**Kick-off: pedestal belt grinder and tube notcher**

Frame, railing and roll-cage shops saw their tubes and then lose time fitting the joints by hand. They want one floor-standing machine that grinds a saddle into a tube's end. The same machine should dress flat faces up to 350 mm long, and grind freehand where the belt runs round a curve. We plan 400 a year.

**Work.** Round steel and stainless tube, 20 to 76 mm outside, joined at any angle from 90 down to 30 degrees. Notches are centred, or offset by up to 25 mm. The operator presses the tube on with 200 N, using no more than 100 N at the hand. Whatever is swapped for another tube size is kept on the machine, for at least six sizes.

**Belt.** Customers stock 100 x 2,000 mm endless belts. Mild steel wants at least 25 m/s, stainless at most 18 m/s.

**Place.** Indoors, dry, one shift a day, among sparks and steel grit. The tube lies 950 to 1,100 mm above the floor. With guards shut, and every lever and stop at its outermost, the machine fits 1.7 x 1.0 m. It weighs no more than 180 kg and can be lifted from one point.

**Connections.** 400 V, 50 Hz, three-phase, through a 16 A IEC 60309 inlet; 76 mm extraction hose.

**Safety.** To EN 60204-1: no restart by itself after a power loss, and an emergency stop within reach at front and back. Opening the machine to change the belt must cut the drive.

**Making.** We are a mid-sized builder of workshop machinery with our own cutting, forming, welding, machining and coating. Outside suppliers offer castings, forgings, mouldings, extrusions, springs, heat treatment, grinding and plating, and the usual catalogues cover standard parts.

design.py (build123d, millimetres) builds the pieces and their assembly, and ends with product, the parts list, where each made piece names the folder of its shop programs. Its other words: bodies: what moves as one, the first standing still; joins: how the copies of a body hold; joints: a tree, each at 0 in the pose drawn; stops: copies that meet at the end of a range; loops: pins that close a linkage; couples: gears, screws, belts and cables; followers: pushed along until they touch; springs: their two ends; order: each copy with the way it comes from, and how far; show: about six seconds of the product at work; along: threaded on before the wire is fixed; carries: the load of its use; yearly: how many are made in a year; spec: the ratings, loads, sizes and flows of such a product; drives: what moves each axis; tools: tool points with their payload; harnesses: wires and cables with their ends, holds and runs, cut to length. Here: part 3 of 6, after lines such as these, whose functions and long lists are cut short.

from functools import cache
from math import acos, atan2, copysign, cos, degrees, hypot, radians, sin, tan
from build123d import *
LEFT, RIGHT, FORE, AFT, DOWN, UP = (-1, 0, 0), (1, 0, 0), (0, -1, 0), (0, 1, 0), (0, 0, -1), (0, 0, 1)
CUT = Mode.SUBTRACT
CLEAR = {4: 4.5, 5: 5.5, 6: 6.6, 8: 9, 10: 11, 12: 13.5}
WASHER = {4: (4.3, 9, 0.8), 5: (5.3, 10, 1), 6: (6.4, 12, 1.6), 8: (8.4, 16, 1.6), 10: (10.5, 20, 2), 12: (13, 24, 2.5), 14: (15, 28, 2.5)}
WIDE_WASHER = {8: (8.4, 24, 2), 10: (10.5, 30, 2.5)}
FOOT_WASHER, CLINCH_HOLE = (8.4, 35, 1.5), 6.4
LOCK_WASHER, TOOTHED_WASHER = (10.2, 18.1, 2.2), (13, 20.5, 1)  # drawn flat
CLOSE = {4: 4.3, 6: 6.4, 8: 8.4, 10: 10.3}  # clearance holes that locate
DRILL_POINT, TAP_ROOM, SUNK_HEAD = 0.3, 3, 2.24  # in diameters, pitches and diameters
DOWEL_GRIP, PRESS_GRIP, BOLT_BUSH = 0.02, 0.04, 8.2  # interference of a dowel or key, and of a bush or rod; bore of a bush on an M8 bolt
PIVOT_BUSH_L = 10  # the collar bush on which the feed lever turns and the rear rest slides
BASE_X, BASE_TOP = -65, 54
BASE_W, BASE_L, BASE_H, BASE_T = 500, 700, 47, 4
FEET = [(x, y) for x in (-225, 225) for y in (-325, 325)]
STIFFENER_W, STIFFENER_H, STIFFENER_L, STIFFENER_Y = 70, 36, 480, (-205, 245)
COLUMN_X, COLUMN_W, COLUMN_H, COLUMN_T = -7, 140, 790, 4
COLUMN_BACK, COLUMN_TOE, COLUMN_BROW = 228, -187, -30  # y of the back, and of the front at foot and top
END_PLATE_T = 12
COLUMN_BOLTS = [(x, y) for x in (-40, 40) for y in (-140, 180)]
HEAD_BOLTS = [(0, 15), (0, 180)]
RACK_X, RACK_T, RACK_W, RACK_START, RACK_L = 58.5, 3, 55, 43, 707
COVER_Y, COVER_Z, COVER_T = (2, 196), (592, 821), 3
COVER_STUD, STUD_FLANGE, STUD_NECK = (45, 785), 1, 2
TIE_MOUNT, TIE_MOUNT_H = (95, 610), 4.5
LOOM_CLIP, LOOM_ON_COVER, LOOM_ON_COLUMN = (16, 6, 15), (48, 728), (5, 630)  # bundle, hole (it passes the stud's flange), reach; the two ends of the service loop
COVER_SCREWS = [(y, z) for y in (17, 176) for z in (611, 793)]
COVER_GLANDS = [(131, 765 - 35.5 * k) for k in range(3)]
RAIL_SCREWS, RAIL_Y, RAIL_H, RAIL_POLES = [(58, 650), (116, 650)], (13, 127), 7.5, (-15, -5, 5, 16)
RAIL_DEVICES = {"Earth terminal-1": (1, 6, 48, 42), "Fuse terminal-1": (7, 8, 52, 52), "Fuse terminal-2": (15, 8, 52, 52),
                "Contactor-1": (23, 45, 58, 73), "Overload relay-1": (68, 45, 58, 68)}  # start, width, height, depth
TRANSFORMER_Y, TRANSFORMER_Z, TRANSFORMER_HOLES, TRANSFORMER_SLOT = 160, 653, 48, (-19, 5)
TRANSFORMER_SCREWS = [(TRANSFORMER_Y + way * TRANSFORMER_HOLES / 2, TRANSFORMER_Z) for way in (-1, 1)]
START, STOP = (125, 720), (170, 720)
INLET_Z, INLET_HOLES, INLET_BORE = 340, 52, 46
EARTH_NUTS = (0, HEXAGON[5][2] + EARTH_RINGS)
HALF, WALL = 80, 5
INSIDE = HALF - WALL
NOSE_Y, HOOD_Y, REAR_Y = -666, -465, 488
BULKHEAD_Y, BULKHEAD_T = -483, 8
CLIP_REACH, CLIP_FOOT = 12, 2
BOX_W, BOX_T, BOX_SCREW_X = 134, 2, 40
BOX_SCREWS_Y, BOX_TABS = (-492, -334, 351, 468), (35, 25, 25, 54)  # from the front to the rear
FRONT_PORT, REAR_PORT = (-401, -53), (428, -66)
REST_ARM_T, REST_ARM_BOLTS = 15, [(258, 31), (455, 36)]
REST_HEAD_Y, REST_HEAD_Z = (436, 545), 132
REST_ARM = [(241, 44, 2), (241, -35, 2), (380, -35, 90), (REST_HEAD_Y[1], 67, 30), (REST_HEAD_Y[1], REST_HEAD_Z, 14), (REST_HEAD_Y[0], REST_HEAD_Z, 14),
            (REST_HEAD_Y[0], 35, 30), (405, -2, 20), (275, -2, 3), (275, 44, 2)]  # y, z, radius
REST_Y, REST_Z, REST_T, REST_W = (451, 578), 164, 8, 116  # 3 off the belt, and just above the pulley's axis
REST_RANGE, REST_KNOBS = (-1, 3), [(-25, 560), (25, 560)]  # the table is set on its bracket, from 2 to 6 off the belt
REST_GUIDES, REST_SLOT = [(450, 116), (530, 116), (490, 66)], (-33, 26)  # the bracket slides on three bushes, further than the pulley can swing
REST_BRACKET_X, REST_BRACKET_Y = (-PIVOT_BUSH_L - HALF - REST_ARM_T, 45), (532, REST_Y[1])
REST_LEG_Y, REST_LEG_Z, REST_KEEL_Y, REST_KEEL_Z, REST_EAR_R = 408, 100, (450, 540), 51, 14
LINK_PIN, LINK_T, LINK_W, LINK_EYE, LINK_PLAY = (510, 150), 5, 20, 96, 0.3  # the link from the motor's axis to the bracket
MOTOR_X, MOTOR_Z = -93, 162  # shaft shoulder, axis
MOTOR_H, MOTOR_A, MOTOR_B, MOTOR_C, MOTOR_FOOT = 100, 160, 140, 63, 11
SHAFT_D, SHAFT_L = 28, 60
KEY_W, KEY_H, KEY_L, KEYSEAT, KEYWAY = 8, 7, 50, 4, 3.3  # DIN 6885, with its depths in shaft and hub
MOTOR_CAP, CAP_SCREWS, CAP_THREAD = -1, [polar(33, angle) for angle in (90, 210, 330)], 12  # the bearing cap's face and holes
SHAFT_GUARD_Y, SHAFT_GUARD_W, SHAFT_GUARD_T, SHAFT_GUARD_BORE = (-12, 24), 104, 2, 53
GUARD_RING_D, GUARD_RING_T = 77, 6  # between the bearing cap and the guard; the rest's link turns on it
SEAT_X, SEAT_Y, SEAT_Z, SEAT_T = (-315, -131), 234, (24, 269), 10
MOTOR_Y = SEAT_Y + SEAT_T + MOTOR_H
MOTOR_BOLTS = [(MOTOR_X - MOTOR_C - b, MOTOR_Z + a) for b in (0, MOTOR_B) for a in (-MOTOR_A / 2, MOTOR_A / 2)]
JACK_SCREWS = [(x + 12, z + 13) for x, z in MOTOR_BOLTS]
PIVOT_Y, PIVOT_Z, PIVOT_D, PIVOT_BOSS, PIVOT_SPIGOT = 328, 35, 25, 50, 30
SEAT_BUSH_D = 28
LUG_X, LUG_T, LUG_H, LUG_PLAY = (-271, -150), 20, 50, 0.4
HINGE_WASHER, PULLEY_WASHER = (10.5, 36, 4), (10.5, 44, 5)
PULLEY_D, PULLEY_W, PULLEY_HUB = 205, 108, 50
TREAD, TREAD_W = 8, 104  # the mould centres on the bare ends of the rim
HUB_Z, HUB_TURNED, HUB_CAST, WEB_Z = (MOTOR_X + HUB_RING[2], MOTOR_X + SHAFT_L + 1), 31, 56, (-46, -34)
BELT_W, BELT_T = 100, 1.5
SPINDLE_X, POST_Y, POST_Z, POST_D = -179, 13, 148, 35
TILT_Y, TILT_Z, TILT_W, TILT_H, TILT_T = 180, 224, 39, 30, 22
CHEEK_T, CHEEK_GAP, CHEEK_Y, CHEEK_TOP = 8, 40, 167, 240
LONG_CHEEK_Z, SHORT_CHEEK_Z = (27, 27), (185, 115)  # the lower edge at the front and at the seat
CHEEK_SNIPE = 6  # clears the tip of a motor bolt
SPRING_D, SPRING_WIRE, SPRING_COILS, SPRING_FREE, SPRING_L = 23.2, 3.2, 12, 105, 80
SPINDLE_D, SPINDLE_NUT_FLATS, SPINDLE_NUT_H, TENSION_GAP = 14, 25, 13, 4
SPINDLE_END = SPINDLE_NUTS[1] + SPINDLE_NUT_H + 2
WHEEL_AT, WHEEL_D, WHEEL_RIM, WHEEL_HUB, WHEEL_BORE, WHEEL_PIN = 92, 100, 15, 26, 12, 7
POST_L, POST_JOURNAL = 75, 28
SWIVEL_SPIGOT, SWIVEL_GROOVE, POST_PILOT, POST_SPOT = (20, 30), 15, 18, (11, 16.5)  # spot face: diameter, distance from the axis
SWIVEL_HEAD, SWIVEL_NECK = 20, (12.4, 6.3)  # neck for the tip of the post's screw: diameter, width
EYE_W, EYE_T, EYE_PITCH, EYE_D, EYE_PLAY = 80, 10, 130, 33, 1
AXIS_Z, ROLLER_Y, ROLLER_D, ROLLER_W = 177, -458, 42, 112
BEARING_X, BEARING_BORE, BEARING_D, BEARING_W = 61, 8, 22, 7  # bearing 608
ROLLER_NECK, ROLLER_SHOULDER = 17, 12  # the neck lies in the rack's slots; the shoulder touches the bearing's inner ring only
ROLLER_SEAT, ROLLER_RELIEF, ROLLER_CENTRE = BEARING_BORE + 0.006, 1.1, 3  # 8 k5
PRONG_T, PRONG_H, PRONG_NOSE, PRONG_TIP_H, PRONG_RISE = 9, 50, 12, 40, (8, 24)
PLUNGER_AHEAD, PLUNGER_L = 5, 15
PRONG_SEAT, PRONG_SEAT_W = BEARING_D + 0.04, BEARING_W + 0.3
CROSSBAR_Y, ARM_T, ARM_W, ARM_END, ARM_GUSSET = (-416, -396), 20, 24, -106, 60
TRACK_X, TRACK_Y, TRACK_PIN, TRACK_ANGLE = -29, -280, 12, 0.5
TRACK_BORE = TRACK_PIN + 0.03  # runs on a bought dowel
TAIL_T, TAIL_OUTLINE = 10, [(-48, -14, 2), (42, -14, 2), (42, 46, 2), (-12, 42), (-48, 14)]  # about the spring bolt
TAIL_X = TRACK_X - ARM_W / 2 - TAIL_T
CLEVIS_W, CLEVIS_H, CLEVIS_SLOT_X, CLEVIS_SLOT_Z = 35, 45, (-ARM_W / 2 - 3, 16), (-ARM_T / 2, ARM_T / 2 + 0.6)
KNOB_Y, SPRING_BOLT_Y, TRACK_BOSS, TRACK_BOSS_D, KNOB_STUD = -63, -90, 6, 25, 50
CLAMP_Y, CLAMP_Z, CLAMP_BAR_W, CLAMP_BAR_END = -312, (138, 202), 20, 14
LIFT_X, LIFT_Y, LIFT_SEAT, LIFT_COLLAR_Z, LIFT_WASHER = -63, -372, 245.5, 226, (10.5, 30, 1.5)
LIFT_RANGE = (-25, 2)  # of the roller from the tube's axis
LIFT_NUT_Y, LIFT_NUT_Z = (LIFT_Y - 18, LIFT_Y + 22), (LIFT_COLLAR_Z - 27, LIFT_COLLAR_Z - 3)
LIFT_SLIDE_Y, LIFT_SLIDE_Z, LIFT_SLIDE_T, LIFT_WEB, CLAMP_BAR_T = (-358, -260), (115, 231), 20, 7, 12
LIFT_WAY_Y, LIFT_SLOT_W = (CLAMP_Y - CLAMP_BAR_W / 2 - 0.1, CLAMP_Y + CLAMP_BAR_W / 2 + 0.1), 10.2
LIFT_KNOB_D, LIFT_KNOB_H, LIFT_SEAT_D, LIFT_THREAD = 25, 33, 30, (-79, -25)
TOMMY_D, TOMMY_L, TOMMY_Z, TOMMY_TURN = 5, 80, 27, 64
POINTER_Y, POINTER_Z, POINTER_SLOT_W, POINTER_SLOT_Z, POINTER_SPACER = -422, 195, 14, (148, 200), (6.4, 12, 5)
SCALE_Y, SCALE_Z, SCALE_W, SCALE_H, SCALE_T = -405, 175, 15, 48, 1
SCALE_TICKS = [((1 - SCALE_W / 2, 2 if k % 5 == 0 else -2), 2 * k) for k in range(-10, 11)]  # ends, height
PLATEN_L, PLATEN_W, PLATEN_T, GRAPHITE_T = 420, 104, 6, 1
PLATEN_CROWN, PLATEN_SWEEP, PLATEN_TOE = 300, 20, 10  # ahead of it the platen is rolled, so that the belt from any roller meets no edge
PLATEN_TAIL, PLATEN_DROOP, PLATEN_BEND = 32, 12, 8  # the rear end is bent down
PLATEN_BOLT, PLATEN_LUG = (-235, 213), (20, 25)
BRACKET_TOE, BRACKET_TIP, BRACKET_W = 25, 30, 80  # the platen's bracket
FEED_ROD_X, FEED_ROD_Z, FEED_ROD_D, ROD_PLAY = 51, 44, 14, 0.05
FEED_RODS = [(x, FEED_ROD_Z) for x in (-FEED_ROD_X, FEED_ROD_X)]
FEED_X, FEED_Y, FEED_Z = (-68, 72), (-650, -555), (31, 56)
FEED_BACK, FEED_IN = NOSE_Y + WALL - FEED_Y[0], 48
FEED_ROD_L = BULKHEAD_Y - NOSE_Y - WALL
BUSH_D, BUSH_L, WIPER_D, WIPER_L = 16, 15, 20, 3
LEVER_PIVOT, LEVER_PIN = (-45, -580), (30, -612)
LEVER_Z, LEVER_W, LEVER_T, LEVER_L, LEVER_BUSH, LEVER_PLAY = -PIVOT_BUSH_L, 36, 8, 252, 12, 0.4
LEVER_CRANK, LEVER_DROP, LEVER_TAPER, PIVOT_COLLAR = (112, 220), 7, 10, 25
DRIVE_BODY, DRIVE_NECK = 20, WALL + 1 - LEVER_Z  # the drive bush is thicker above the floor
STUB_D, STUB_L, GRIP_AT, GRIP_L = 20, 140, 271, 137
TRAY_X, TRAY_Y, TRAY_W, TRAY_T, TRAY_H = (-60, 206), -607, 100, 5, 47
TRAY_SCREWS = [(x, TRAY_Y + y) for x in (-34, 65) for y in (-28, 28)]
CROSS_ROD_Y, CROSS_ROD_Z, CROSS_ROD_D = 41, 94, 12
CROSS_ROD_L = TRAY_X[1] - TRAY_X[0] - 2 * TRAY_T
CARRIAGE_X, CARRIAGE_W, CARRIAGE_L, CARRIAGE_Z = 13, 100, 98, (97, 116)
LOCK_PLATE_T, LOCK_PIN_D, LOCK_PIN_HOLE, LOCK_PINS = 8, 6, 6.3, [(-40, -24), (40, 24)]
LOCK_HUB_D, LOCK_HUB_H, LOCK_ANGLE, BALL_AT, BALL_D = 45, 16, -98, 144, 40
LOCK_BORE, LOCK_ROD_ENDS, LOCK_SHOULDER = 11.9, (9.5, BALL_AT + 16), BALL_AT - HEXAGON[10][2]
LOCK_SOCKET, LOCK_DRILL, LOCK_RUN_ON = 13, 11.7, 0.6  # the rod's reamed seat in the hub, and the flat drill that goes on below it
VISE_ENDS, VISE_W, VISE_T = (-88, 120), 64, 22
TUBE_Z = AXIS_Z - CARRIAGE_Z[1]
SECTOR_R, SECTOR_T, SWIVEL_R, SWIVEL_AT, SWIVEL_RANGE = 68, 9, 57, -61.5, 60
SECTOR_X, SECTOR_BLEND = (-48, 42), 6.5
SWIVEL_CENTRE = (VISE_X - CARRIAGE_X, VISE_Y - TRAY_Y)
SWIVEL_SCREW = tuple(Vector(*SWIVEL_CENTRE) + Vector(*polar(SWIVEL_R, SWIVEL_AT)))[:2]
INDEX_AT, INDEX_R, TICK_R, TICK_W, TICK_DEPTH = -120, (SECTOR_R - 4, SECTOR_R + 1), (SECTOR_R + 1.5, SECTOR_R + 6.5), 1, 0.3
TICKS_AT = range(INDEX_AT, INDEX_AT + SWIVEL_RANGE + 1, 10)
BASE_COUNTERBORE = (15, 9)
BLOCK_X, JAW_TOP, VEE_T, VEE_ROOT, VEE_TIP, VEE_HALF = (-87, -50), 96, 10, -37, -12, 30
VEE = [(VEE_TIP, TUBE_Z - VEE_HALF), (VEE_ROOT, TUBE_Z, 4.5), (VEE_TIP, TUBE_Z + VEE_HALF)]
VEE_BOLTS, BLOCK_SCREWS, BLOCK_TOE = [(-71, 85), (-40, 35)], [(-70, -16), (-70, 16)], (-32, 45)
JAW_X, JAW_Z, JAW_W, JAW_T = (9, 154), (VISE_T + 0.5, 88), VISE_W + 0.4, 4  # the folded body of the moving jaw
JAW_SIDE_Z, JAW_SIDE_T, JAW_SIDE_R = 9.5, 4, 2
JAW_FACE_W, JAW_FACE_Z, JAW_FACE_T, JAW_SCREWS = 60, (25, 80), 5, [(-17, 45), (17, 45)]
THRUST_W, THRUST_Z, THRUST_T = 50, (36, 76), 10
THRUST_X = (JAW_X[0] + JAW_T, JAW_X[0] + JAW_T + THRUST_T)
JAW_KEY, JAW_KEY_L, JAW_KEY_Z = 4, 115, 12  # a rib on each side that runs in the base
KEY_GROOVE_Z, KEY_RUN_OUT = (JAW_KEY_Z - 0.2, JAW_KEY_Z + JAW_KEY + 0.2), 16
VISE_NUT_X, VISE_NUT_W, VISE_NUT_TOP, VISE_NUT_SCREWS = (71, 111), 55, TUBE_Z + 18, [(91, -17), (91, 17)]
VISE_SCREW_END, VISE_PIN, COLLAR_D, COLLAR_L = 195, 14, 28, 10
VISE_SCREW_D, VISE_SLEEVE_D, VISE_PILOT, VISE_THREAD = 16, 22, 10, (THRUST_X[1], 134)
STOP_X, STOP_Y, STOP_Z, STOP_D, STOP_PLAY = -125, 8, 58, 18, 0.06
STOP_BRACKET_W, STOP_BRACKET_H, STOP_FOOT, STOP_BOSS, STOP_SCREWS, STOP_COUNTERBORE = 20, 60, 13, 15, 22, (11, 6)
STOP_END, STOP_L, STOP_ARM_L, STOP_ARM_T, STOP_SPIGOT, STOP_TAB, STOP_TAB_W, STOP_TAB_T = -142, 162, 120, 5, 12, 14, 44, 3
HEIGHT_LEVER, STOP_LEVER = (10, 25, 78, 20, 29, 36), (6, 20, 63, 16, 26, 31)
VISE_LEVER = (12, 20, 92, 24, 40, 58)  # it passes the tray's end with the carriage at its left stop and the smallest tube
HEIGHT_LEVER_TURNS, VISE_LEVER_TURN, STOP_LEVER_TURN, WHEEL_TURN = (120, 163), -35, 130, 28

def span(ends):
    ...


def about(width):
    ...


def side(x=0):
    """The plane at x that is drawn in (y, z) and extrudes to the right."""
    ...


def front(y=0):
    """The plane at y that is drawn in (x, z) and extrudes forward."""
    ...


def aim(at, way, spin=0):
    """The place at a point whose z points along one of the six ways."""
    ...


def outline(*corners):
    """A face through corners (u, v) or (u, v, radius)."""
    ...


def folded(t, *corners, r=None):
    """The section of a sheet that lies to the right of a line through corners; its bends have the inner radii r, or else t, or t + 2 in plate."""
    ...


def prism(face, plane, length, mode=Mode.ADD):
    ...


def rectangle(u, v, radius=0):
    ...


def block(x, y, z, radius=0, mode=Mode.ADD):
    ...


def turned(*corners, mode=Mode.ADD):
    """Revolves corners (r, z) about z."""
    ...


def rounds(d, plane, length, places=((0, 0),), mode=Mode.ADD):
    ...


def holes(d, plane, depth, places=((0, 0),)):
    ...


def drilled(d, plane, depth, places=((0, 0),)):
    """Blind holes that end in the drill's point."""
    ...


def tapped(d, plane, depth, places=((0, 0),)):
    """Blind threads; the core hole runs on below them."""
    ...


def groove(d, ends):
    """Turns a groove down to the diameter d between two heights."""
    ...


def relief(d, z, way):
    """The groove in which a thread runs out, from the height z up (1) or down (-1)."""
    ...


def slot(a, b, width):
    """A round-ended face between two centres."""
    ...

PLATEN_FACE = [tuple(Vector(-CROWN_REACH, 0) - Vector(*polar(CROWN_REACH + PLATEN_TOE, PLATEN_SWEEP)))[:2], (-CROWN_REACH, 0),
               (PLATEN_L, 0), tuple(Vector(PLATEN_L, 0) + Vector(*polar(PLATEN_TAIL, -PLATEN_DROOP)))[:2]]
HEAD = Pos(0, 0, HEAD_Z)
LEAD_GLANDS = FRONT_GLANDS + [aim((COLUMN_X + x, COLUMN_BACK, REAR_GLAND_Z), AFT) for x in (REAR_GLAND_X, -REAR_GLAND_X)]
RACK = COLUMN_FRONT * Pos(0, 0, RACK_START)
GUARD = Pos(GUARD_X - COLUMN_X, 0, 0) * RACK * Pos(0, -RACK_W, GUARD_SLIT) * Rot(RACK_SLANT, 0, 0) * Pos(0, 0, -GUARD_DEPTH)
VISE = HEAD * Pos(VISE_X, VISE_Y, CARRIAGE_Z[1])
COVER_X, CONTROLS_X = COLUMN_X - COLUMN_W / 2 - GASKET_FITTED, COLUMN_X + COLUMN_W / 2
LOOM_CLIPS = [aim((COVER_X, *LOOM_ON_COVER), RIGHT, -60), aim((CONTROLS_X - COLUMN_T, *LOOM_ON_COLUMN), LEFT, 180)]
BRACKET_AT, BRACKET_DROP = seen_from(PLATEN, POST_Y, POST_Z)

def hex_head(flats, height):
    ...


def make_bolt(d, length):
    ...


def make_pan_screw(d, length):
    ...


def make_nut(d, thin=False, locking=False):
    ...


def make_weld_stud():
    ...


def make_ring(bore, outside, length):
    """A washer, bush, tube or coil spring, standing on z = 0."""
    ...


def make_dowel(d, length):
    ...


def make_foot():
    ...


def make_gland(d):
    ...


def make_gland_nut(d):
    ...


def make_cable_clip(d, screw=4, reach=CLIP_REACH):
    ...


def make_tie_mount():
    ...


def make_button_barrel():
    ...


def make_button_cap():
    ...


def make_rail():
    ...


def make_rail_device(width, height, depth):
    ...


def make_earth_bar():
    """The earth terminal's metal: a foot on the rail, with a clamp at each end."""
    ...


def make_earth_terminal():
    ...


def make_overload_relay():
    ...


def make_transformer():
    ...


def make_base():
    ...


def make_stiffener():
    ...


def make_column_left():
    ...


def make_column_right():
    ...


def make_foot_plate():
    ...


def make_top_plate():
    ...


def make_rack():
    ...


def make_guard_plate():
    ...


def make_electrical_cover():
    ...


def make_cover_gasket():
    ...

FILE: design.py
def make_rest_arm():
    with BuildPart() as arm:
        prism(outline(*REST_ARM), side(), REST_ARM_T)
        holes(CLEAR[8], side(), REST_ARM_T, REST_ARM_BOLTS)
        holes(8, side(), REST_ARM_T, REST_GUIDES)
    return arm.part


def make_rest_bracket():
    (face, tip), (root, back), top = REST_BRACKET_X, REST_BRACKET_Y, REST_Z - REST_T
    (near, far), crown, r = [LINK_PIN[0] + y for y in about(2 * REST_EAR_R)], LINK_PIN[1] + REST_EAR_R, REST_T
    with BuildPart() as bracket:
        prism(folded(REST_T, (face, REST_HEAD_Z), (face, top), (tip, top)), front(back), back - root)
        prism(outline((REST_LEG_Y, REST_HEAD_Z, r), (REST_LEG_Y, REST_LEG_Z, r), *[(y, REST_KEEL_Z, r) for y in REST_KEEL_Y], (back, REST_LEG_Z, r), (back, REST_HEAD_Z),
                      (far, REST_HEAD_Z), (far, crown, REST_EAR_R), (near, crown, REST_EAR_R), (near, REST_HEAD_Z, r)), side(face), REST_T)
        for y, z in REST_GUIDES:
            prism(slot(*[(y - shift, z) for shift in REST_SLOT], LEVER_BUSH + 0.2), side(face), REST_T, CUT)
        holes(LEVER_BUSH + 0.2, side(face), REST_T, [LINK_PIN])
        for x, y in REST_KNOBS:
            prism(slot((x, y + REST_RANGE[0] + 0.15), (x, y + REST_RANGE[1] - 0.15), 6.3), Plane.XY.offset(top), -REST_T, CUT)
    return bracket.part


def make_rest_link():
    pin = (LINK_PIN[0] - MOTOR_Y, LINK_PIN[1] - MOTOR_Z)
    with BuildPart() as link:  # keeps the rest at its distance from the pulley, whatever the roller or the belt's stretch
        rounds(LINK_EYE, side(), LINK_T)
        prism(slot((0, 0), pin, LINK_W), side(), LINK_T)
        fillet(link.edges().filter_by(Axis.X).filter_by_position(Axis.Y, LINK_W, LINK_EYE / 2 - 0.01), LINK_W)
        holes(GUARD_RING_D + LINK_PLAY, side(), LINK_T)
        holes(8, side(), LINK_T, [pin])
    return link.part


def make_rest_table():
    with BuildPart() as table:
        block(about(REST_W), (0, span(REST_Y)), (-REST_T, 0), 3)
        holes(6, Plane.XY, -REST_T, [(x, y - REST_Y[0]) for x, y in REST_KNOBS])
    return table.part


# Motor seat, pulley and tensioner

def make_seat_plate():
    with BuildPart() as plate:
        prism(rectangle(SEAT_X, SEAT_Z, 1), front(SEAT_T), SEAT_T)
        holes(10, front(SEAT_T), SEAT_T, MOTOR_BOLTS)  # IEC 100L base
        holes(8, front(SEAT_T), SEAT_T, JACK_SCREWS)
    return plate.part


@cache
def make_seat_lug():
    with BuildPart() as lug:
        prism(rectangle((SEAT_Y + SEAT_T - PIVOT_Y, LUG_H / 2), about(LUG_H)), side(), LUG_T)
        holes(SEAT_BUSH_D, side(), LUG_T)
    return lug.part


def cheek(toe, heel, *shoulder):
    with BuildPart() as plate:
        prism(Pos(-TILT_Y, -TILT_Z) * outline((CHEEK_Y, toe, 2), (SEAT_Y, heel), *shoulder, (CHEEK_Y, CHEEK_TOP, 2)), side(), CHEEK_T)
        holes(8, side(), CHEEK_T)
    return plate.part


def make_long_cheek():
    return cheek(*LONG_CHEEK_Z, (SEAT_Y, CHEEK_TOP))


def make_short_cheek():
    return cheek(*SHORT_CHEEK_Z, (SEAT_Y, CHEEK_TOP - CHEEK_SNIPE), (SEAT_Y - CHEEK_SNIPE, CHEEK_TOP))


def make_hinge_washer():
    return make_ring(*HINGE_WASHER)


def make_shaft_guard():
    with BuildPart() as guard:  # swings with the motor and covers the slot in the wall
        prism(slot(*[(0, y) for y in SHAFT_GUARD_Y], SHAFT_GUARD_W), Plane.XY, SHAFT_GUARD_T)
        holes(SHAFT_GUARD_BORE, Plane.XY, SHAFT_GUARD_T)
        holes(CLEAR[4], Plane.XY, SHAFT_GUARD_T, CAP_SCREWS)
    return guard.part


def make_guard_ring():
    with BuildPart() as ring:
        add(make_ring(SHAFT_GUARD_BORE, GUARD_RING_D, GUARD_RING_T))
        holes(CLOSE[4], Plane.XY, GUARD_RING_T, CAP_SCREWS)
    return ring.part


def make_pulley():
    rim, bore, hub, boss, half = PULLEY_D / 2 - TREAD, SHAFT_D / 2, PULLEY_HUB / 2, HUB_CAST / 2, PULLEY_W / 2
    (start, end), (back, face) = HUB_Z, WEB_Z
    with BuildPart() as pulley:
        turned((bore, start + 1), (bore + 1, start), (hub - 1, start), (hub, start + 1), (hub, start + HUB_TURNED), (boss, start + HUB_TURNED), (boss + 0.5, back, 5),
               (rim - 9, back, 4), (rim - 8.5, -half), (rim, -half), (rim, half), (rim - 6, half), (rim - 9, face, 6), (boss + 2, face), (boss, end), (bore, end))
        block((0, bore + KEYWAY), about(KEY_W), HUB_Z, mode=CUT)  # keyed hub 28, DIN 6885
    return pulley.part


def make_tread():
    r, half = PULLEY_D / 2, TREAD_W / 2
    with BuildPart() as tread:
        turned((r - TREAD, -half), (r - 0.5, -half), (r, -half / 2), (r, half / 2), (r - 0.5, half), (r - TREAD, half))  # crowned
    return tread.part


def make_pulley_washer():
    return make_ring(*PULLEY_WASHER)


def make_post():
    (bore, spigot), (spot, seat), screw = SWIVEL_SPIGOT, POST_SPOT, [(0, POST_L - SWIVEL_GROOVE)]
    r, mouth = POST_D / 2, Plane.XY.offset(POST_L)
    with BuildPart() as post:
        turned((0, 0), (POST_JOURNAL / 2, 0), (POST_JOURNAL / 2, EYE_T + 1), (r, EYE_T + 1), (r, POST_L - 0.5), (r - 0.5, POST_L),
               (bore / 2 + 0.6, POST_L), (bore / 2, POST_L - 0.6), (0, POST_L - 0.6))
        tapped(12, Plane.XY, 25)
        holes(bore, mouth, -spigot - 1)
        drilled(POST_PILOT, mouth, -spigot - 3)
        holes(6, side(), r, screw)
        holes(spot, side(seat), r, screw)
    return post.part


def make_swivel_nut():
    face, r = -HALF - POST_L - SPINDLE_X, SWIVEL_SPIGOT[0] / 2 - 0.03
    end = face + SWIVEL_SPIGOT[1]
    with BuildPart() as nut:
        turned((0, -SWIVEL_HEAD), (POST_D / 2 - 1, -SWIVEL_HEAD), (POST_D / 2, 1 - SWIVEL_HEAD), (POST_D / 2, face - 0.6), (POST_D / 2 - 0.5, face - 0.1),
               (r, face - 0.1), (r, end - 1), (r - 1, end), (0, end))
        groove(SWIVEL_NECK[0], [face + SWIVEL_GROOVE + z for z in about(SWIVEL_NECK[1])])
        holes(SPINDLE_D, side(-POST_D), 2 * POST_D)
    return nut.part


def make_spindle():
    start, r, crest = -WHEEL_AT - WHEEL_HUB - 1, WHEEL_BORE / 2 - 0.02, SPINDLE_D / 2
    with BuildPart() as spindle:
        turned((0, start), (r - 0.8, start), (r, start + 0.8), (r, -WHEEL_AT), (crest, -WHEEL_AT), (crest, SPINDLE_END - 1.5), (crest - 1.5, SPINDLE_END), (0, SPINDLE_END))
        holes(4, front(10), 20, [(0, -WHEEL_AT - WHEEL_PIN)])
    return spindle.part


@cache
def make_spindle_nut():
    with BuildPart() as nut:
        hex_head(SPINDLE_NUT_FLATS, SPINDLE_NUT_H)
        holes(SPINDLE_D, Plane.XY, SPINDLE_NUT_H)
        holes(5, front(15), 15, [(0, SPINDLE_NUT_H / 2)])
    return nut.part


def make_tension_spring():
    return make_ring(SPRING_D - 2 * SPRING_WIRE, SPRING_D, SPRING_L)


def make_tilt_block():
    with BuildPart() as tilt:
        Box(TILT_W, TILT_H, TILT_T)
        holes(SPINDLE_D + 0.25, Plane.XY.offset(-TILT_T / 2), TILT_T)
        for way in (-1, 1):
            drilled(8.1, side(way * TILT_W / 2), -way * 8)
    return tilt.part


def make_lifting_plate():
    with BuildPart() as plate:
        prism(slot((0, 0), (0, EYE_PITCH), EYE_W), Plane.XY, EYE_T)
        holes(POST_JOURNAL + 2 * EYE_PLAY, Plane.XY, EYE_T)
        holes(EYE_D, Plane.XY, EYE_T, [(0, EYE_PITCH)])
    return plate.part


# Platen, roller holder and roller

def make_platen():
    with BuildPart() as platen:
        prism(Pos(0, PLATEN_T) * folded(PLATEN_T, *PLATEN_FACE, r=(PLATEN_CROWN, PLATEN_BEND)), side(-PLATEN_W / 2), PLATEN_W)
    return platen.part


def make_graphite_strip():
    with BuildPart() as strip:
        prism(folded(GRAPHITE_T, *PLATEN_FACE[::-1], r=(PLATEN_BEND + PLATEN_T, PLATEN_CROWN + PLATEN_T)), side(-BELT_W / 2), BELT_W)
    return strip.part


def make_platen_bracket():
    with BuildPart() as bracket:
        prism(folded(PLATEN_T, (-INSIDE, BRACKET_DROP - BRACKET_TOE), (-INSIDE, 0), (BRACKET_TIP, 0)), front(BRACKET_W / 2), BRACKET_W)
        holes(CLEAR[12], side(-INSIDE), PLATEN_T, [(0, BRACKET_DROP)])
    return bracket.part


def make_platen_lug():
    with BuildPart() as lug:
        block((0, INSIDE - PLATEN_W / 2), *map(about, PLATEN_LUG))
        holes(10, side(), INSIDE)
    return lug.part


def make_height_slide():
    (y0, y1), (z0, z1), (nose, root), (under, over), t = LIFT_SLIDE_Y, LIFT_SLIDE_Z, LIFT_NUT_Y, LIFT_NUT_Z, LIFT_SLIDE_T
    with BuildPart() as slide:
        prism(outline((y0, z0, 3), (y1, z0, 3), (y1, z1, 3), (root, z1, 3), (root, over, 5), (nose, over, 3), (nose, under, 3), (y0, under, 5)), side(), t)
        block((LIFT_WEB, t), LIFT_WAY_Y, (z0, z1), mode=CUT)  # way of the clamp bar
        for z, end in zip(CLAMP_Z, (CLAMP_Z[0] - LIFT_RANGE[0] - 0.1, z1 + 1)):  # the lower slot stops the slide, the upper one is open at the top
            prism(slot((CLAMP_Y, z - LIFT_RANGE[1] + 0.1), (CLAMP_Y, end), LIFT_SLOT_W), side(), t, CUT)
        holes(10, Plane.XY.offset(under), span(LIFT_NUT_Z), [(LIFT_X + INSIDE, LIFT_Y)])
    return slide.part


def make_clevis():
    with BuildPart() as clevis:
        block((LIFT_SLIDE_T - INSIDE - TRACK_X, CLEVIS_SLOT_X[1]), about(CLEVIS_W), about(CLEVIS_H))
        block(CLEVIS_SLOT_X, about(CLEVIS_W), CLEVIS_SLOT_Z, mode=CUT)
        holes(TRACK_PIN - DOWEL_GRIP, Plane.XY.offset(-CLEVIS_H / 2), CLEVIS_H)
    return clevis.part


def make_clamp_bar():
    with BuildPart() as bar:
        block((0, CLAMP_BAR_T), about(CLAMP_BAR_W), (-CLAMP_BAR_END, span(CLAMP_Z) + CLAMP_BAR_END))
        holes(10, side(), CLAMP_BAR_T, [(0, 0), (0, span(CLAMP_Z))])
    return bar.part


def make_height_screw():
    r, (tip, neck) = LIFT_KNOB_D / 2, LIFT_THREAD
    with BuildPart() as screw:
        turned((0, tip), (3.8, tip), (5, tip + 1.2), (5, 0), (r, 0), (r, LIFT_KNOB_H - 1), (r - 1, LIFT_KNOB_H), (0, LIFT_KNOB_H))
        relief(10, neck, 1)
        holes(TOMMY_D - DOWEL_GRIP, side(-LIFT_KNOB_D), 2 * LIFT_KNOB_D, [(0, TOMMY_Z)])
    return screw.part


def make_tommy_bar():
    return make_dowel(TOMMY_D, TOMMY_L)


def collar(bore, outside, screw):
    with BuildPart() as ring:
        add(make_ring(bore, outside, COLLAR_L))
        chamfer(ring.edges().filter_by(GeomType.CIRCLE).group_by(SortBy.RADIUS)[-1], 0.5)
        holes(screw, side(), outside, [(0, COLLAR_L / 2)])
    return ring.part


def make_height_collar():
    return collar(10.03, 18, 4)


def make_scale():
    with BuildPart() as scale_plate:
        block(about(SCALE_W), about(SCALE_H), (0, SCALE_T))
        for ends, y in SCALE_TICKS:
            block(ends, (y - 0.15, y + 0.15), (SCALE_T - TICK_DEPTH, SCALE_T), mode=CUT)
    return scale_plate.part


def make_roller_arm():
    a, b = -BEARING_X - TRACK_X, BEARING_X - TRACK_X
    (near, far), end, half = [y - TRACK_Y for y in CROSSBAR_Y], ARM_END - TRACK_Y, ARM_W / 2
    with BuildPart() as arm:
        prism(outline((a, near), (b, near), (b, far), (half, far + ARM_GUSSET, 20), (half, end), (-half, end), (-half, far, 5), (a, far)), Plane.XY.offset(-ARM_T / 2), ARM_T)
        holes(TRACK_BORE, Plane.XY.offset(-ARM_T / 2), ARM_T)
    return arm.part

def make_arm_tail():
    with BuildPart() as tail:
        prism(outline(*TAIL_OUTLINE), side(), TAIL_T)
        prism(slot(*[(0, -z) for z in LIFT_RANGE], 10), side(), TAIL_T, CUT)
    return tail.part


def prong(left):
    back, half, tip = CROSSBAR_Y[1] - ROLLER_Y, PRONG_H / 2, PRONG_TIP_H / 2
    top = [(back, half, 2), (PRONG_RISE[1], half, 20), (PRONG_RISE[0], tip, 20), (-PRONG_NOSE, tip, 1)]
    with BuildPart() as fork:
        prism(outline(*top, *[(y, -z, r) for y, z, r in top[::-1]]), side(), PRONG_T)
        prism(slot((0, 0), (-PRONG_H, 0), PRONG_SEAT), side(), PRONG_SEAT_W, CUT)  # seat of bearing 608
        prism(slot((0, 0), (-PRONG_H, 0), BEARING_D - 4), side(), PRONG_T, CUT)
        holes(6, Plane.XY, -tip, [(PRONG_T / 2, -PLUNGER_AHEAD)])
        if left:
            holes(6, side(), PRONG_T, [(POINTER_Y - ROLLER_Y, POINTER_Z - AXIS_Z)])
            mirror(about=Plane.YZ, mode=Mode.REPLACE)
    return fork.part


def make_left_prong():
    return prong(True)


def make_right_prong():
    return prong(False)


def make_roller():
    r, neck, shoulder, stub, end = ROLLER_D / 2, ROLLER_NECK / 2, ROLLER_SHOULDER / 2, ROLLER_SEAT / 2, BEARING_X + BEARING_W + 1
    half = [(r, ROLLER_W / 2 - 1), (r - 1, ROLLER_W / 2), (neck, ROLLER_W / 2), (neck, BEARING_X - 1), (shoulder, BEARING_X - 1), (shoulder, BEARING_X),
            (stub, BEARING_X), (stub, end - 0.8), (stub - 0.4, end), (ROLLER_CENTRE / 2, end), (0, end - ROLLER_CENTRE / 2 / tan(radians(30)))]
    with BuildPart() as roller:
        turned(*half, *[(x, -z) for x, z in half[::-1]])  # shaft seats 608
        for way in (-1, 1):
            groove(BEARING_BORE - 0.4, (way * BEARING_X, way * (BEARING_X + ROLLER_RELIEF)))
    return roller.part


# Feed slide and lever

def guide_rod(d, length, screw):
    with BuildPart() as rod:
        rounds(d - ROD_PLAY, Plane.XY, length)
        chamfer(rod.edges().filter_by(GeomType.CIRCLE), 0.5)
        tapped(screw, Plane.XY, 16)
        tapped(screw, Plane.XY.offset(length), -16)
    return rod.part


@cache
def make_feed_rod():
    return guide_rod(FEED_ROD_D, FEED_ROD_L, 8)


def make_feed_slide():
    with BuildPart() as slide:
        block(FEED_X, (0, span(FEED_Y)), FEED_Z)
        holes(BUSH_D, front(), -span(FEED_Y), FEED_RODS)
        holes(WIPER_D, front(), -WIPER_L, FEED_RODS)
        holes(WIPER_D, front(span(FEED_Y)), WIPER_L, FEED_RODS)
        tapped(6, Plane.XY.offset(FEED_Z[1]), -14, [(x, y - FEED_Y[0]) for x, y in TRAY_SCREWS])
        holes(8, Plane.XY.offset(FEED_Z[1]), -span(FEED_Z), [(LEVER_PIN[0], LEVER_PIN[1] - FEED_Y[0])])
    return slide.part


def make_depth_collar():
    return collar(FEED_ROD_D, COLLAR_D, 6)


def make_feed_lever():
    near, far = LEVER_PIN[0] - LEVER_PIVOT[0], hypot(LEVER_PIN[0] - LEVER_PIVOT[0], LEVER_PIN[1] + FEED_BACK - LEVER_PIVOT[1])
    half, tip, taper = LEVER_W / 2, STUB_D / 2, LEVER_L - LEVER_TAPER
    with BuildPart() as lever:
        prism(outline((-half, -half, 12), (taper, -half), (LEVER_L, -tip), (LEVER_L, tip), (taper, half), (-half, half, 12)), Plane.XY.offset(-LEVER_DROP), LEVER_DROP + LEVER_T)
        prism(folded(LEVER_T, (LEVER_L, -LEVER_DROP), (LEVER_CRANK[1], -LEVER_DROP), (LEVER_CRANK[0], 0), (-half, 0)), front(half), LEVER_W, Mode.INTERSECT)
        holes(LEVER_BUSH + 0.2, Plane.XY, LEVER_T)
        prism(slot((near - 2, 0), (far + 2, 0), LEVER_BUSH + 0.2), Plane.XY, LEVER_T, CUT)
    return lever.part


def make_lever_stub():
    return make_dowel(STUB_D, STUB_L)


def lever_bush(neck, body, top):
    bore, r = BOLT_BUSH / 2, body / 2
    with BuildPart() as bush:
        turned((bore, 0), (LEVER_BUSH / 2, 0), (LEVER_BUSH / 2, neck), (r, neck), (r, top), (bore, top))
    return bush.part


@cache
def make_pivot_bush():
    return lever_bush(LEVER_T + LEVER_PLAY, PIVOT_COLLAR, PIVOT_BUSH_L)


def make_drive_bush():
    return lever_bush(DRIVE_NECK, DRIVE_BODY, FEED_Z[0] - LEVER_Z)


# Cross slide

def make_tray():
    a, b = TRAY_X
    with BuildPart() as tray:
        prism(folded(TRAY_T, (b, TRAY_H), (b, 0), (a, 0), (a, TRAY_H)), front(TRAY_W / 2), TRAY_W)
        fillet(tray.edges().filter_by(Axis.X).group_by(Axis.Z)[-1], 4)
        holes(CLOSE[6], side(a), b - a, [(y, CROSS_ROD_Z - FEED_Z[1]) for y in (-CROSS_ROD_Y, CROSS_ROD_Y)])
        with Locations(*[(x, y - TRAY_Y, TRAY_T) for x, y in TRAY_SCREWS]):
            CounterSinkHole(CLEAR[6] / 2, SUNK_HEAD * 6 / 2, TRAY_T, 90)
    return tray.part


@cache
def make_cross_rod():
    return guide_rod(CROSS_ROD_D, CROSS_ROD_L, 6)


def make_carriage():
    height = span(CARRIAGE_Z)
    with BuildPart() as carriage:
        block(about(CARRIAGE_W), about(CARRIAGE_L), (0, height))
        holes(CROSS_ROD_D, side(-CARRIAGE_W / 2), CARRIAGE_W, [(y, CROSS_ROD_Z - CARRIAGE_Z[0]) for y in (-CROSS_ROD_Y, CROSS_ROD_Y)])
        holes(12, Plane.XY, height)
        holes(8, Plane.XY, height, [SWIVEL_CENTRE, SWIVEL_SCREW])
        holes(LOCK_PIN_D - DOWEL_GRIP, Plane.XY, height, LOCK_PINS)
        for angle in TICKS_AT:
            prism(Pos(*SWIVEL_CENTRE) * slot(*[polar(r, angle) for r in TICK_R], TICK_W), Plane.XY.offset(height), -TICK_DEPTH, CUT)
    return carriage.part


def make_lock_plate():
    with BuildPart() as plate:
        block(about(CARRIAGE_W), about(2 * CROSS_ROD_Y + 6), (0, LOCK_PLATE_T))
        holes(CLEAR[12], Plane.XY, LOCK_PLATE_T)
        holes(LOCK_PIN_HOLE, Plane.XY, LOCK_PLATE_T, LOCK_PINS)
    return plate.part


def make_lock_hub():
    with BuildPart() as hub:
        Cylinder(LOCK_HUB_D / 2, LOCK_HUB_H)
        chamfer(hub.edges().filter_by(GeomType.CIRCLE), 0.8)
        holes(12, Plane.XY.offset(-LOCK_HUB_H / 2), LOCK_HUB_H)
        holes(LOCK_BORE, side(LOCK_HUB_D / 2), -LOCK_SOCKET)
        holes(LOCK_DRILL, side(LOCK_HUB_D / 2), -LOCK_SOCKET - LOCK_RUN_ON)
    return hub.part


def make_lock_rod():
    (start, end), r = LOCK_ROD_ENDS, (LOCK_BORE + PRESS_GRIP) / 2
    with BuildPart() as rod:
        turned((0, start), (r - 0.5, start), (r, start + 1), (r, LOCK_SHOULDER), (5, LOCK_SHOULDER), (5, end - 1), (4, end), (0, end))
        relief(10, LOCK_SHOULDER, 1)
    return rod.part


# Vise

def make_vise_base():
    (x0, x1), (a, b), half = VISE_ENDS, SECTOR_X, VISE_W / 2
    with BuildPart() as base:
        rounds(2 * SECTOR_R, Plane.XY, SECTOR_T)
        prism(outline((x0, 0), (x0, -half), (a, -half, SECTOR_BLEND), (a, -SECTOR_R), (b, -SECTOR_R), (b, -half, SECTOR_BLEND), (x1, -half), (x1, 0)), Plane.XY, SECTOR_T, Mode.INTERSECT)
        block(VISE_ENDS, about(VISE_W), (0, VISE_T))
        with BuildSketch():
            SlotArc(Edge.make_circle(SWIVEL_R, start_angle=SWIVEL_AT - SWIVEL_RANGE + 0.2, end_angle=SWIVEL_AT - 0.2), CLOSE[8])
        extrude(amount=SECTOR_T, mode=CUT)
        prism(slot(*[polar(r, INDEX_AT) for r in INDEX_R], TICK_W), Plane.XY.offset(SECTOR_T), -TICK_DEPTH, CUT)  # index line
        for y in about(2 * (half - JAW_KEY + KEY_RUN_OUT)):
            prism(slot((0, y), (x1, y), 2 * KEY_RUN_OUT), Plane.XY.offset(KEY_GROOVE_Z[0]), span(KEY_GROOVE_Z), CUT)  # grooves of the jaw's keys
        with Locations((0, 0, VISE_T)):
            CounterSinkHole(CLOSE[8] / 2, SUNK_HEAD * 8 / 2, VISE_T, 90)
        holes(CLEAR[8], Plane.XY, VISE_T, BLOCK_SCREWS + VISE_NUT_SCREWS)
        holes(BASE_COUNTERBORE[0], Plane.XY, BASE_COUNTERBORE[1], BLOCK_SCREWS + VISE_NUT_SCREWS)
    return base.part


def make_jaw_block():
    (a, b), toe = BLOCK_X, BLOCK_TOE
    with BuildPart() as jaw:
        prism(outline((a, VISE_T), (toe[0], VISE_T), toe, (b, toe[1]), (b, JAW_TOP), (a, JAW_TOP)), front(VISE_W / 2), VISE_W)
        for way in (-1, 1):
            tapped(8, front(way * VISE_W / 2), way * 16, VEE_BOLTS)
        tapped(8, Plane.XY.offset(VISE_T), 15, BLOCK_SCREWS)
        tapped(6, side(a), 12, [(STOP_Y, STOP_Z + z) for z in (-STOP_SCREWS, STOP_SCREWS)])
    return jaw.part


@cache
def make_vee_plate():
    with BuildPart() as plate:
        prism(outline((BLOCK_X[0], VISE_T, 1), (VEE_TIP, VISE_T, 1), *VEE, (VEE_TIP, JAW_TOP, 1), (BLOCK_X[0], JAW_TOP, 1)), front(), VEE_T)
        holes(CLOSE[8], front(), VEE_T, VEE_BOLTS)
    return plate.part


def make_vise_nut():
    with BuildPart() as nut:
        block(VISE_NUT_X, about(VISE_NUT_W), (VISE_T, VISE_NUT_TOP))
        holes(VISE_SCREW_D, side(VISE_NUT_X[0]), span(VISE_NUT_X), [(0, TUBE_Z)])
        tapped(8, Plane.XY.offset(VISE_T), 15, VISE_NUT_SCREWS)
    return nut.part


def make_jaw_cover():
    (a, b), (low, high) = JAW_X, JAW_Z
    with BuildPart() as cover:
        prism(folded(JAW_T, (a, low), (a, high), (b, high), (b, low)), front(JAW_W / 2), JAW_W)
        holes(CLEAR[5], side(a), JAW_T, JAW_SCREWS)
        holes(VISE_SCREW_D + 0.3, side(b), -JAW_T, [(0, TUBE_Z)])
    return cover.part


@cache
def make_jaw_side():
    end, (low, high) = span(JAW_X) / 2, JAW_Z
    half = [(end - JAW_T, JAW_SIDE_Z, 1), (end - JAW_T, low), (end, low), (end, high, 2 * JAW_T)]
    with BuildPart() as plate:
        prism(outline(*half, *[(-x, z, *r) for x, z, *r in half[::-1]]), front(), JAW_SIDE_T)
        fillet([edge for edge in plate.edges().group_by(Axis.Y)[0] if edge.center().Z > low + 1], JAW_SIDE_R)
        prism(rectangle(about(JAW_KEY_L), (JAW_KEY_Z, JAW_KEY_Z + JAW_KEY), 1), front(JAW_KEY), JAW_KEY)
    return plate.part


def make_jaw_plate():
    with BuildPart() as plate:
        block((-JAW_FACE_T, 0), about(JAW_FACE_W), JAW_FACE_Z)
        with Locations(*[aim((-JAW_FACE_T, y, z), LEFT) for y, z in JAW_SCREWS]):
            CounterSinkHole(CLEAR[5] / 2, SUNK_HEAD * 5 / 2, JAW_FACE_T, 90)
    return plate.part


def make_thrust_block():
    with BuildPart() as thrust:
        block(THRUST_X, about(THRUST_W), THRUST_Z)
        holes(VISE_PILOT, side(THRUST_X[0]), THRUST_T, [(0, TUBE_Z)])
        holes(5, side(THRUST_X[0]), THRUST_T, JAW_SCREWS)
    return thrust.part


def make_vise_screw():
    (thrust, run_out), shoulder, end = VISE_THREAD, JAW_X[1] + 0.5, VISE_SCREW_END
    pilot, r, sleeve = VISE_PILOT / 2 - 0.1, VISE_SCREW_D / 2, VISE_SLEEVE_D / 2
    with BuildPart() as screw:
        turned((0, thrust - 8), (pilot - 0.6, thrust - 8), (pilot, thrust - 7), (pilot, thrust), (r - 1.3, thrust), (r, thrust + 1.3), (r, shoulder), (sleeve, shoulder),
               (sleeve, end - 10), (sleeve - 2, end - 9), (sleeve - 2, end), (0, end))
        relief(VISE_SCREW_D, run_out, 1)
        tapped(VISE_LEVER[0], Plane.XY.offset(end), -VISE_LEVER[1] - 3)
        holes(4, side(-15), 30, [(0, end - VISE_PIN)])
    return screw.part


def make_vise_collar():
    return collar(VISE_SCREW_D + 0.03, COLLAR_D, 6)


def make_stop_bracket():
    back, top = BLOCK_X[0] - STOP_X, STOP_BRACKET_H / 2
    half = [(back, top), (back - STOP_FOOT, top, 1), (back - STOP_FOOT, STOP_BOSS - 1, 2), (-STOP_BOSS, STOP_BOSS - 1, 6)]
    screws = [(0, -STOP_SCREWS), (0, STOP_SCREWS)]
    with BuildPart() as bracket:
        prism(outline(*half, *[(x, -z, *r) for x, z, *r in half[::-1]]), front(STOP_BRACKET_W / 2), STOP_BRACKET_W)
        holes(STOP_D, front(STOP_BRACKET_W / 2), STOP_BRACKET_W)
        holes(STOP_LEVER[0], side(), -STOP_BOSS)
        holes(CLEAR[6], side(back), -STOP_FOOT, screws)
        holes(STOP_COUNTERBORE[0], side(back - STOP_FOOT), STOP_COUNTERBORE[1], screws)
    return bracket.part


def make_stop_rod():
    r, spigot, end = (STOP_D - STOP_PLAY) / 2, (STOP_SPIGOT - STOP_PLAY) / 2, STOP_ARM_T + STOP_PLAY
    with BuildPart() as rod:
        turned((0, -STOP_L), (r - 1, -STOP_L), (r, 1 - STOP_L), (r, 0), (spigot, 0), (spigot, end), (0, end))
        tapped(8, Plane.XY.offset(end), -17)
    return rod.part


def make_stop_tab():
    with BuildPart() as tab:
        prism(rectangle(about(STOP_TAB_W), (-STOP_TAB, STOP_ARM_T + 1), 2), front(), STOP_TAB_T)
    return tab.part


def make_stop_arm():
    r = (STOP_D - STOP_PLAY) / 2
    with BuildPart() as arm:
        prism(outline((-r, -r, r), (STOP_ARM_L, -r, 1), (STOP_ARM_L, r, 1), (-r, r, r)), Plane.XY, STOP_ARM_T)
        holes(STOP_SPIGOT, Plane.XY, STOP_ARM_T)
    return arm.part


def fitted(frame, places, way, piece, off=0, spin=0):
    """Copies of a piece at places in a frame, with their z along a way, lifted off by so much."""
    return [frame * aim(place, way, spin) * Pos(0, 0, off) * piece for place in places]


def at_x(x, places):
    return [(x, y, z) for y, z in places]


def at_y(y, places):
    return [(x, y, z) for x, z in places]


def at_z(z, places):
    return [(x, y, z) for x, y in places]


if __name__ == "__main__":
    FLOOR, BASE, COLUMN = Location(), Pos(BASE_X, 0, BASE_TOP), Pos(COLUMN_X, 0, BASE_TOP)
    RAIL, INLET = aim((COVER_X, RAIL_Y[0], RAIL_SCREWS[0][1]), RIGHT), aim((COLUMN_X, COLUMN_BACK, INLET_Z), AFT)
    PORTS = [HEAD * aim((-BOX_W / 2, *FRONT_PORT), LEFT), HEAD * aim((BOX_W / 2, *REAR_PORT), RIGHT)]
    ROLLER, CARRIAGE = HEAD * Pos(0, ROLLER_Y, AXIS_Z), HEAD * Pos(CARRIAGE_X, TRAY_Y, CARRIAGE_Z[0])
    TAIL, POINTER = HEAD * aim((TAIL_X + TAIL_T, SPRING_BOLT_Y, AXIS_Z), RIGHT), HEAD * aim((-BEARING_X - PRONG_T, POINTER_Y, POINTER_Z), LEFT)
    SLIDE_ENDS = [HEAD * aim((x, y, z), way) for y, way in zip(FEED_Y, (AFT, FORE)) for x, z in FEED_RODS]
    CROSS_RODS = [(TRAY_Y + y, CROSS_ROD_Z) for y in (-CROSS_ROD_Y, CROSS_ROD_Y)]
    FEED_ENDS = [HEAD * aim((x, y, z), way) for y, way in ((NOSE_Y, FORE), (BULKHEAD_Y + BULKHEAD_T, AFT)) for x, z in FEED_RODS]
    CROSS_ENDS = [HEAD * aim((x, y, z), way) for x, way in zip(TRAY_X, (LEFT, RIGHT)) for y, z in CROSS_RODS]
    VEE_SEATS = [VISE * aim((x, way[1] * (VISE_W / 2 + VEE_T), z), way) for way in (FORE, AFT) for x, z in VEE_BOLTS]
    BOX_SCREWS = [(x, y) for y in BOX_SCREWS_Y for x in (-BOX_SCREW_X, BOX_SCREW_X)]
    REST_PINS = at_x(REST_BRACKET_X[0], [*REST_GUIDES, LINK_PIN])
    COVER_FACE, FOOT_TOP = COVER_X - COVER_T, SEAT_Y + SEAT_T + MOTOR_FOOT
    seat_of = {name: RAIL * Pos(sizes[0], 0, RAIL_H) for name, sizes in RAIL_DEVICES.items()}
    device = {name: seat_of[name] * make_rail_device(*sizes[1:]) for name, sizes in RAIL_DEVICES.items()}
    washer = {d: make_ring(*sizes) for d, sizes in WASHER.items()}
    wide_washer = {d: make_ring(*sizes) for d, sizes in WIDE_WASHER.items()}
    thick = {d: sizes[2] for d, sizes in WASHER.items()}
    wide = {d: sizes[2] for d, sizes in WIDE_WASHER.items()}
    CLAMP_SEATS = [HEAD * aim((-HALF - wide[10], CLAMP_Y, z), LEFT, spin) for z, spin in zip(CLAMP_Z, HEIGHT_LEVER_TURNS)]
    STOP_CLAMP = VISE * aim((STOP_X - (STOP_D - STOP_PLAY) / 2 - STOP_LEVER[1], STOP_Y, STOP_Z), LEFT, STOP_LEVER_TURN)

    assembly = Compound(children=[
        BASE * make_base(),  # Base-1
        *[BASE * Pos(0, y, -BASE_T) * make_stiffener() for y in STIFFENER_Y],  # Stiffener
        *fitted(BASE, at_z(-BASE_TOP, FEET), UP, make_foot()),  # Foot
        *fitted(BASE, at_z(0, FEET), UP, make_ring(*FOOT_WASHER)),  # Foot washer
        *fitted(BASE, at_z(FOOT_WASHER[2], FEET), UP, washer[8]),  # Foot bolt washer
        *fitted(BASE, at_z(FOOT_WASHER[2], FEET), UP, make_bolt(8, 16), thick[8]),  # Foot bolt
        COLUMN * make_column_left(),  # Column left-1
        COLUMN * make_column_right(),  # Column right-1
        COLUMN * make_foot_plate(),  # Foot plate-1
        COLUMN * Pos(0, 0, COLUMN_H - END_PLATE_T) * make_top_plate(),  # Top plate-1
        *[RACK * Pos(x, 0, 0) * make_rack() for x in (-RACK_X, RACK_X)],  # Rack
        GUARD * make_guard_plate(),  # Guard plate-1
        *fitted(COLUMN, at_z(-BASE_T, COLUMN_BOLTS), DOWN, washer[10]),  # Column washer
        *fitted(COLUMN, at_z(-BASE_T, COLUMN_BOLTS), DOWN, make_bolt(10, 20), thick[10]),  # Column bolt
        *fitted(COLUMN, at_z(COLUMN_H + WALL, HEAD_BOLTS), UP, make_ring(*TOOTHED_WASHER)),  # Head washer
        *fitted(COLUMN, at_z(COLUMN_H + WALL, HEAD_BOLTS), UP, make_bolt(12, 20), TOOTHED_WASHER[2]),  # Head bolt

        Pos(COVER_FACE, 0, 0) * make_electrical_cover(),  # Electrical cover-1
        Pos(COVER_X, 0, 0) * make_cover_gasket(),  # Cover gasket-1
        *fitted(FLOOR, at_x(COVER_X, COVER_SCREWS), RIGHT, washer[5]),  # Cover spacer
        *fitted(FLOOR, at_x(COVER_FACE, COVER_SCREWS), LEFT, make_pan_screw(5, 10)),  # Cover screw
        aim((COVER_X, *COVER_STUD), RIGHT) * make_weld_stud(),  # Cover earth stud-1
        *fitted(FLOOR, [(COVER_X + STUD_NECK + x, *COVER_STUD) for x in EARTH_NUTS], RIGHT, make_nut(5)),  # Cover earth nut
        aim((COVER_X, *TIE_MOUNT), RIGHT) * make_tie_mount(),  # Tie mount-1
        *[clip * Pos(-LOOM_CLIP[2], 0, 0) * make_weld_stud() for clip in LOOM_CLIPS],  # Loom stud
        *[clip * make_cable_clip(*LOOM_CLIP) for clip in LOOM_CLIPS],  # Loom clip
        *[clip * Pos(-LOOM_CLIP[2], 0, CLIP_FOOT) * washer[5] for clip in LOOM_CLIPS],  # Loom washer
        *[clip * Pos(-LOOM_CLIP[2], 0, CLIP_FOOT + thick[5]) * make_nut(5) for clip in LOOM_CLIPS],  # Loom nut
        *fitted(FLOOR, at_x(COVER_FACE, COVER_GLANDS), LEFT, make_gland(20)),  # Gland
        *fitted(FLOOR, at_x(COVER_X, COVER_GLANDS), RIGHT, make_gland_nut(20)),  # Gland nut
        *[seat * make_gland(12) for seat in LEAD_GLANDS],  # Lead gland
        *[seat * aim((0, 0, -COLUMN_T), DOWN) * make_gland_nut(12) for seat in LEAD_GLANDS],  # Lead gland nut
        RAIL * make_rail(),  # DIN rail-1
        seat_of["Earth terminal-1"] * make_earth_terminal(),  # Earth terminal-1
        seat_of["Earth terminal-1"] * make_earth_bar(),  # Earth bar-1
        device["Fuse terminal-1"],  # Fuse terminal-1
        device["Fuse terminal-2"],  # Fuse terminal-2
        device["Contactor-1"],  # Contactor-1
        seat_of["Overload relay-1"] * make_overload_relay(),  # Overload relay-1
        aim((COVER_X, TRANSFORMER_Y, TRANSFORMER_Z), RIGHT) * make_transformer(),  # Transformer-1
        *fitted(FLOOR, at_x(COVER_FACE, RAIL_SCREWS + TRANSFORMER_SCREWS), LEFT, make_pan_screw(4, 10)),  # Gear screw
        *fitted(FLOOR, at_x(COVER_X + 1, RAIL_SCREWS) + at_x(COVER_X + 1.5, TRANSFORMER_SCREWS), RIGHT, make_nut(4)),  # Gear nut
        aim((CONTROLS_X, *START), RIGHT) * make_button_barrel(),  # Start barrel-1
        aim((CONTROLS_X, *START), RIGHT) * make_button_cap(),  # Start button-1
        aim((CONTROLS_X, *STOP), RIGHT) * make_button_barrel(),  # Stop barrel-1
        aim((CONTROLS_X, *STOP), RIGHT) * make_button_cap(),  # Stop button-1
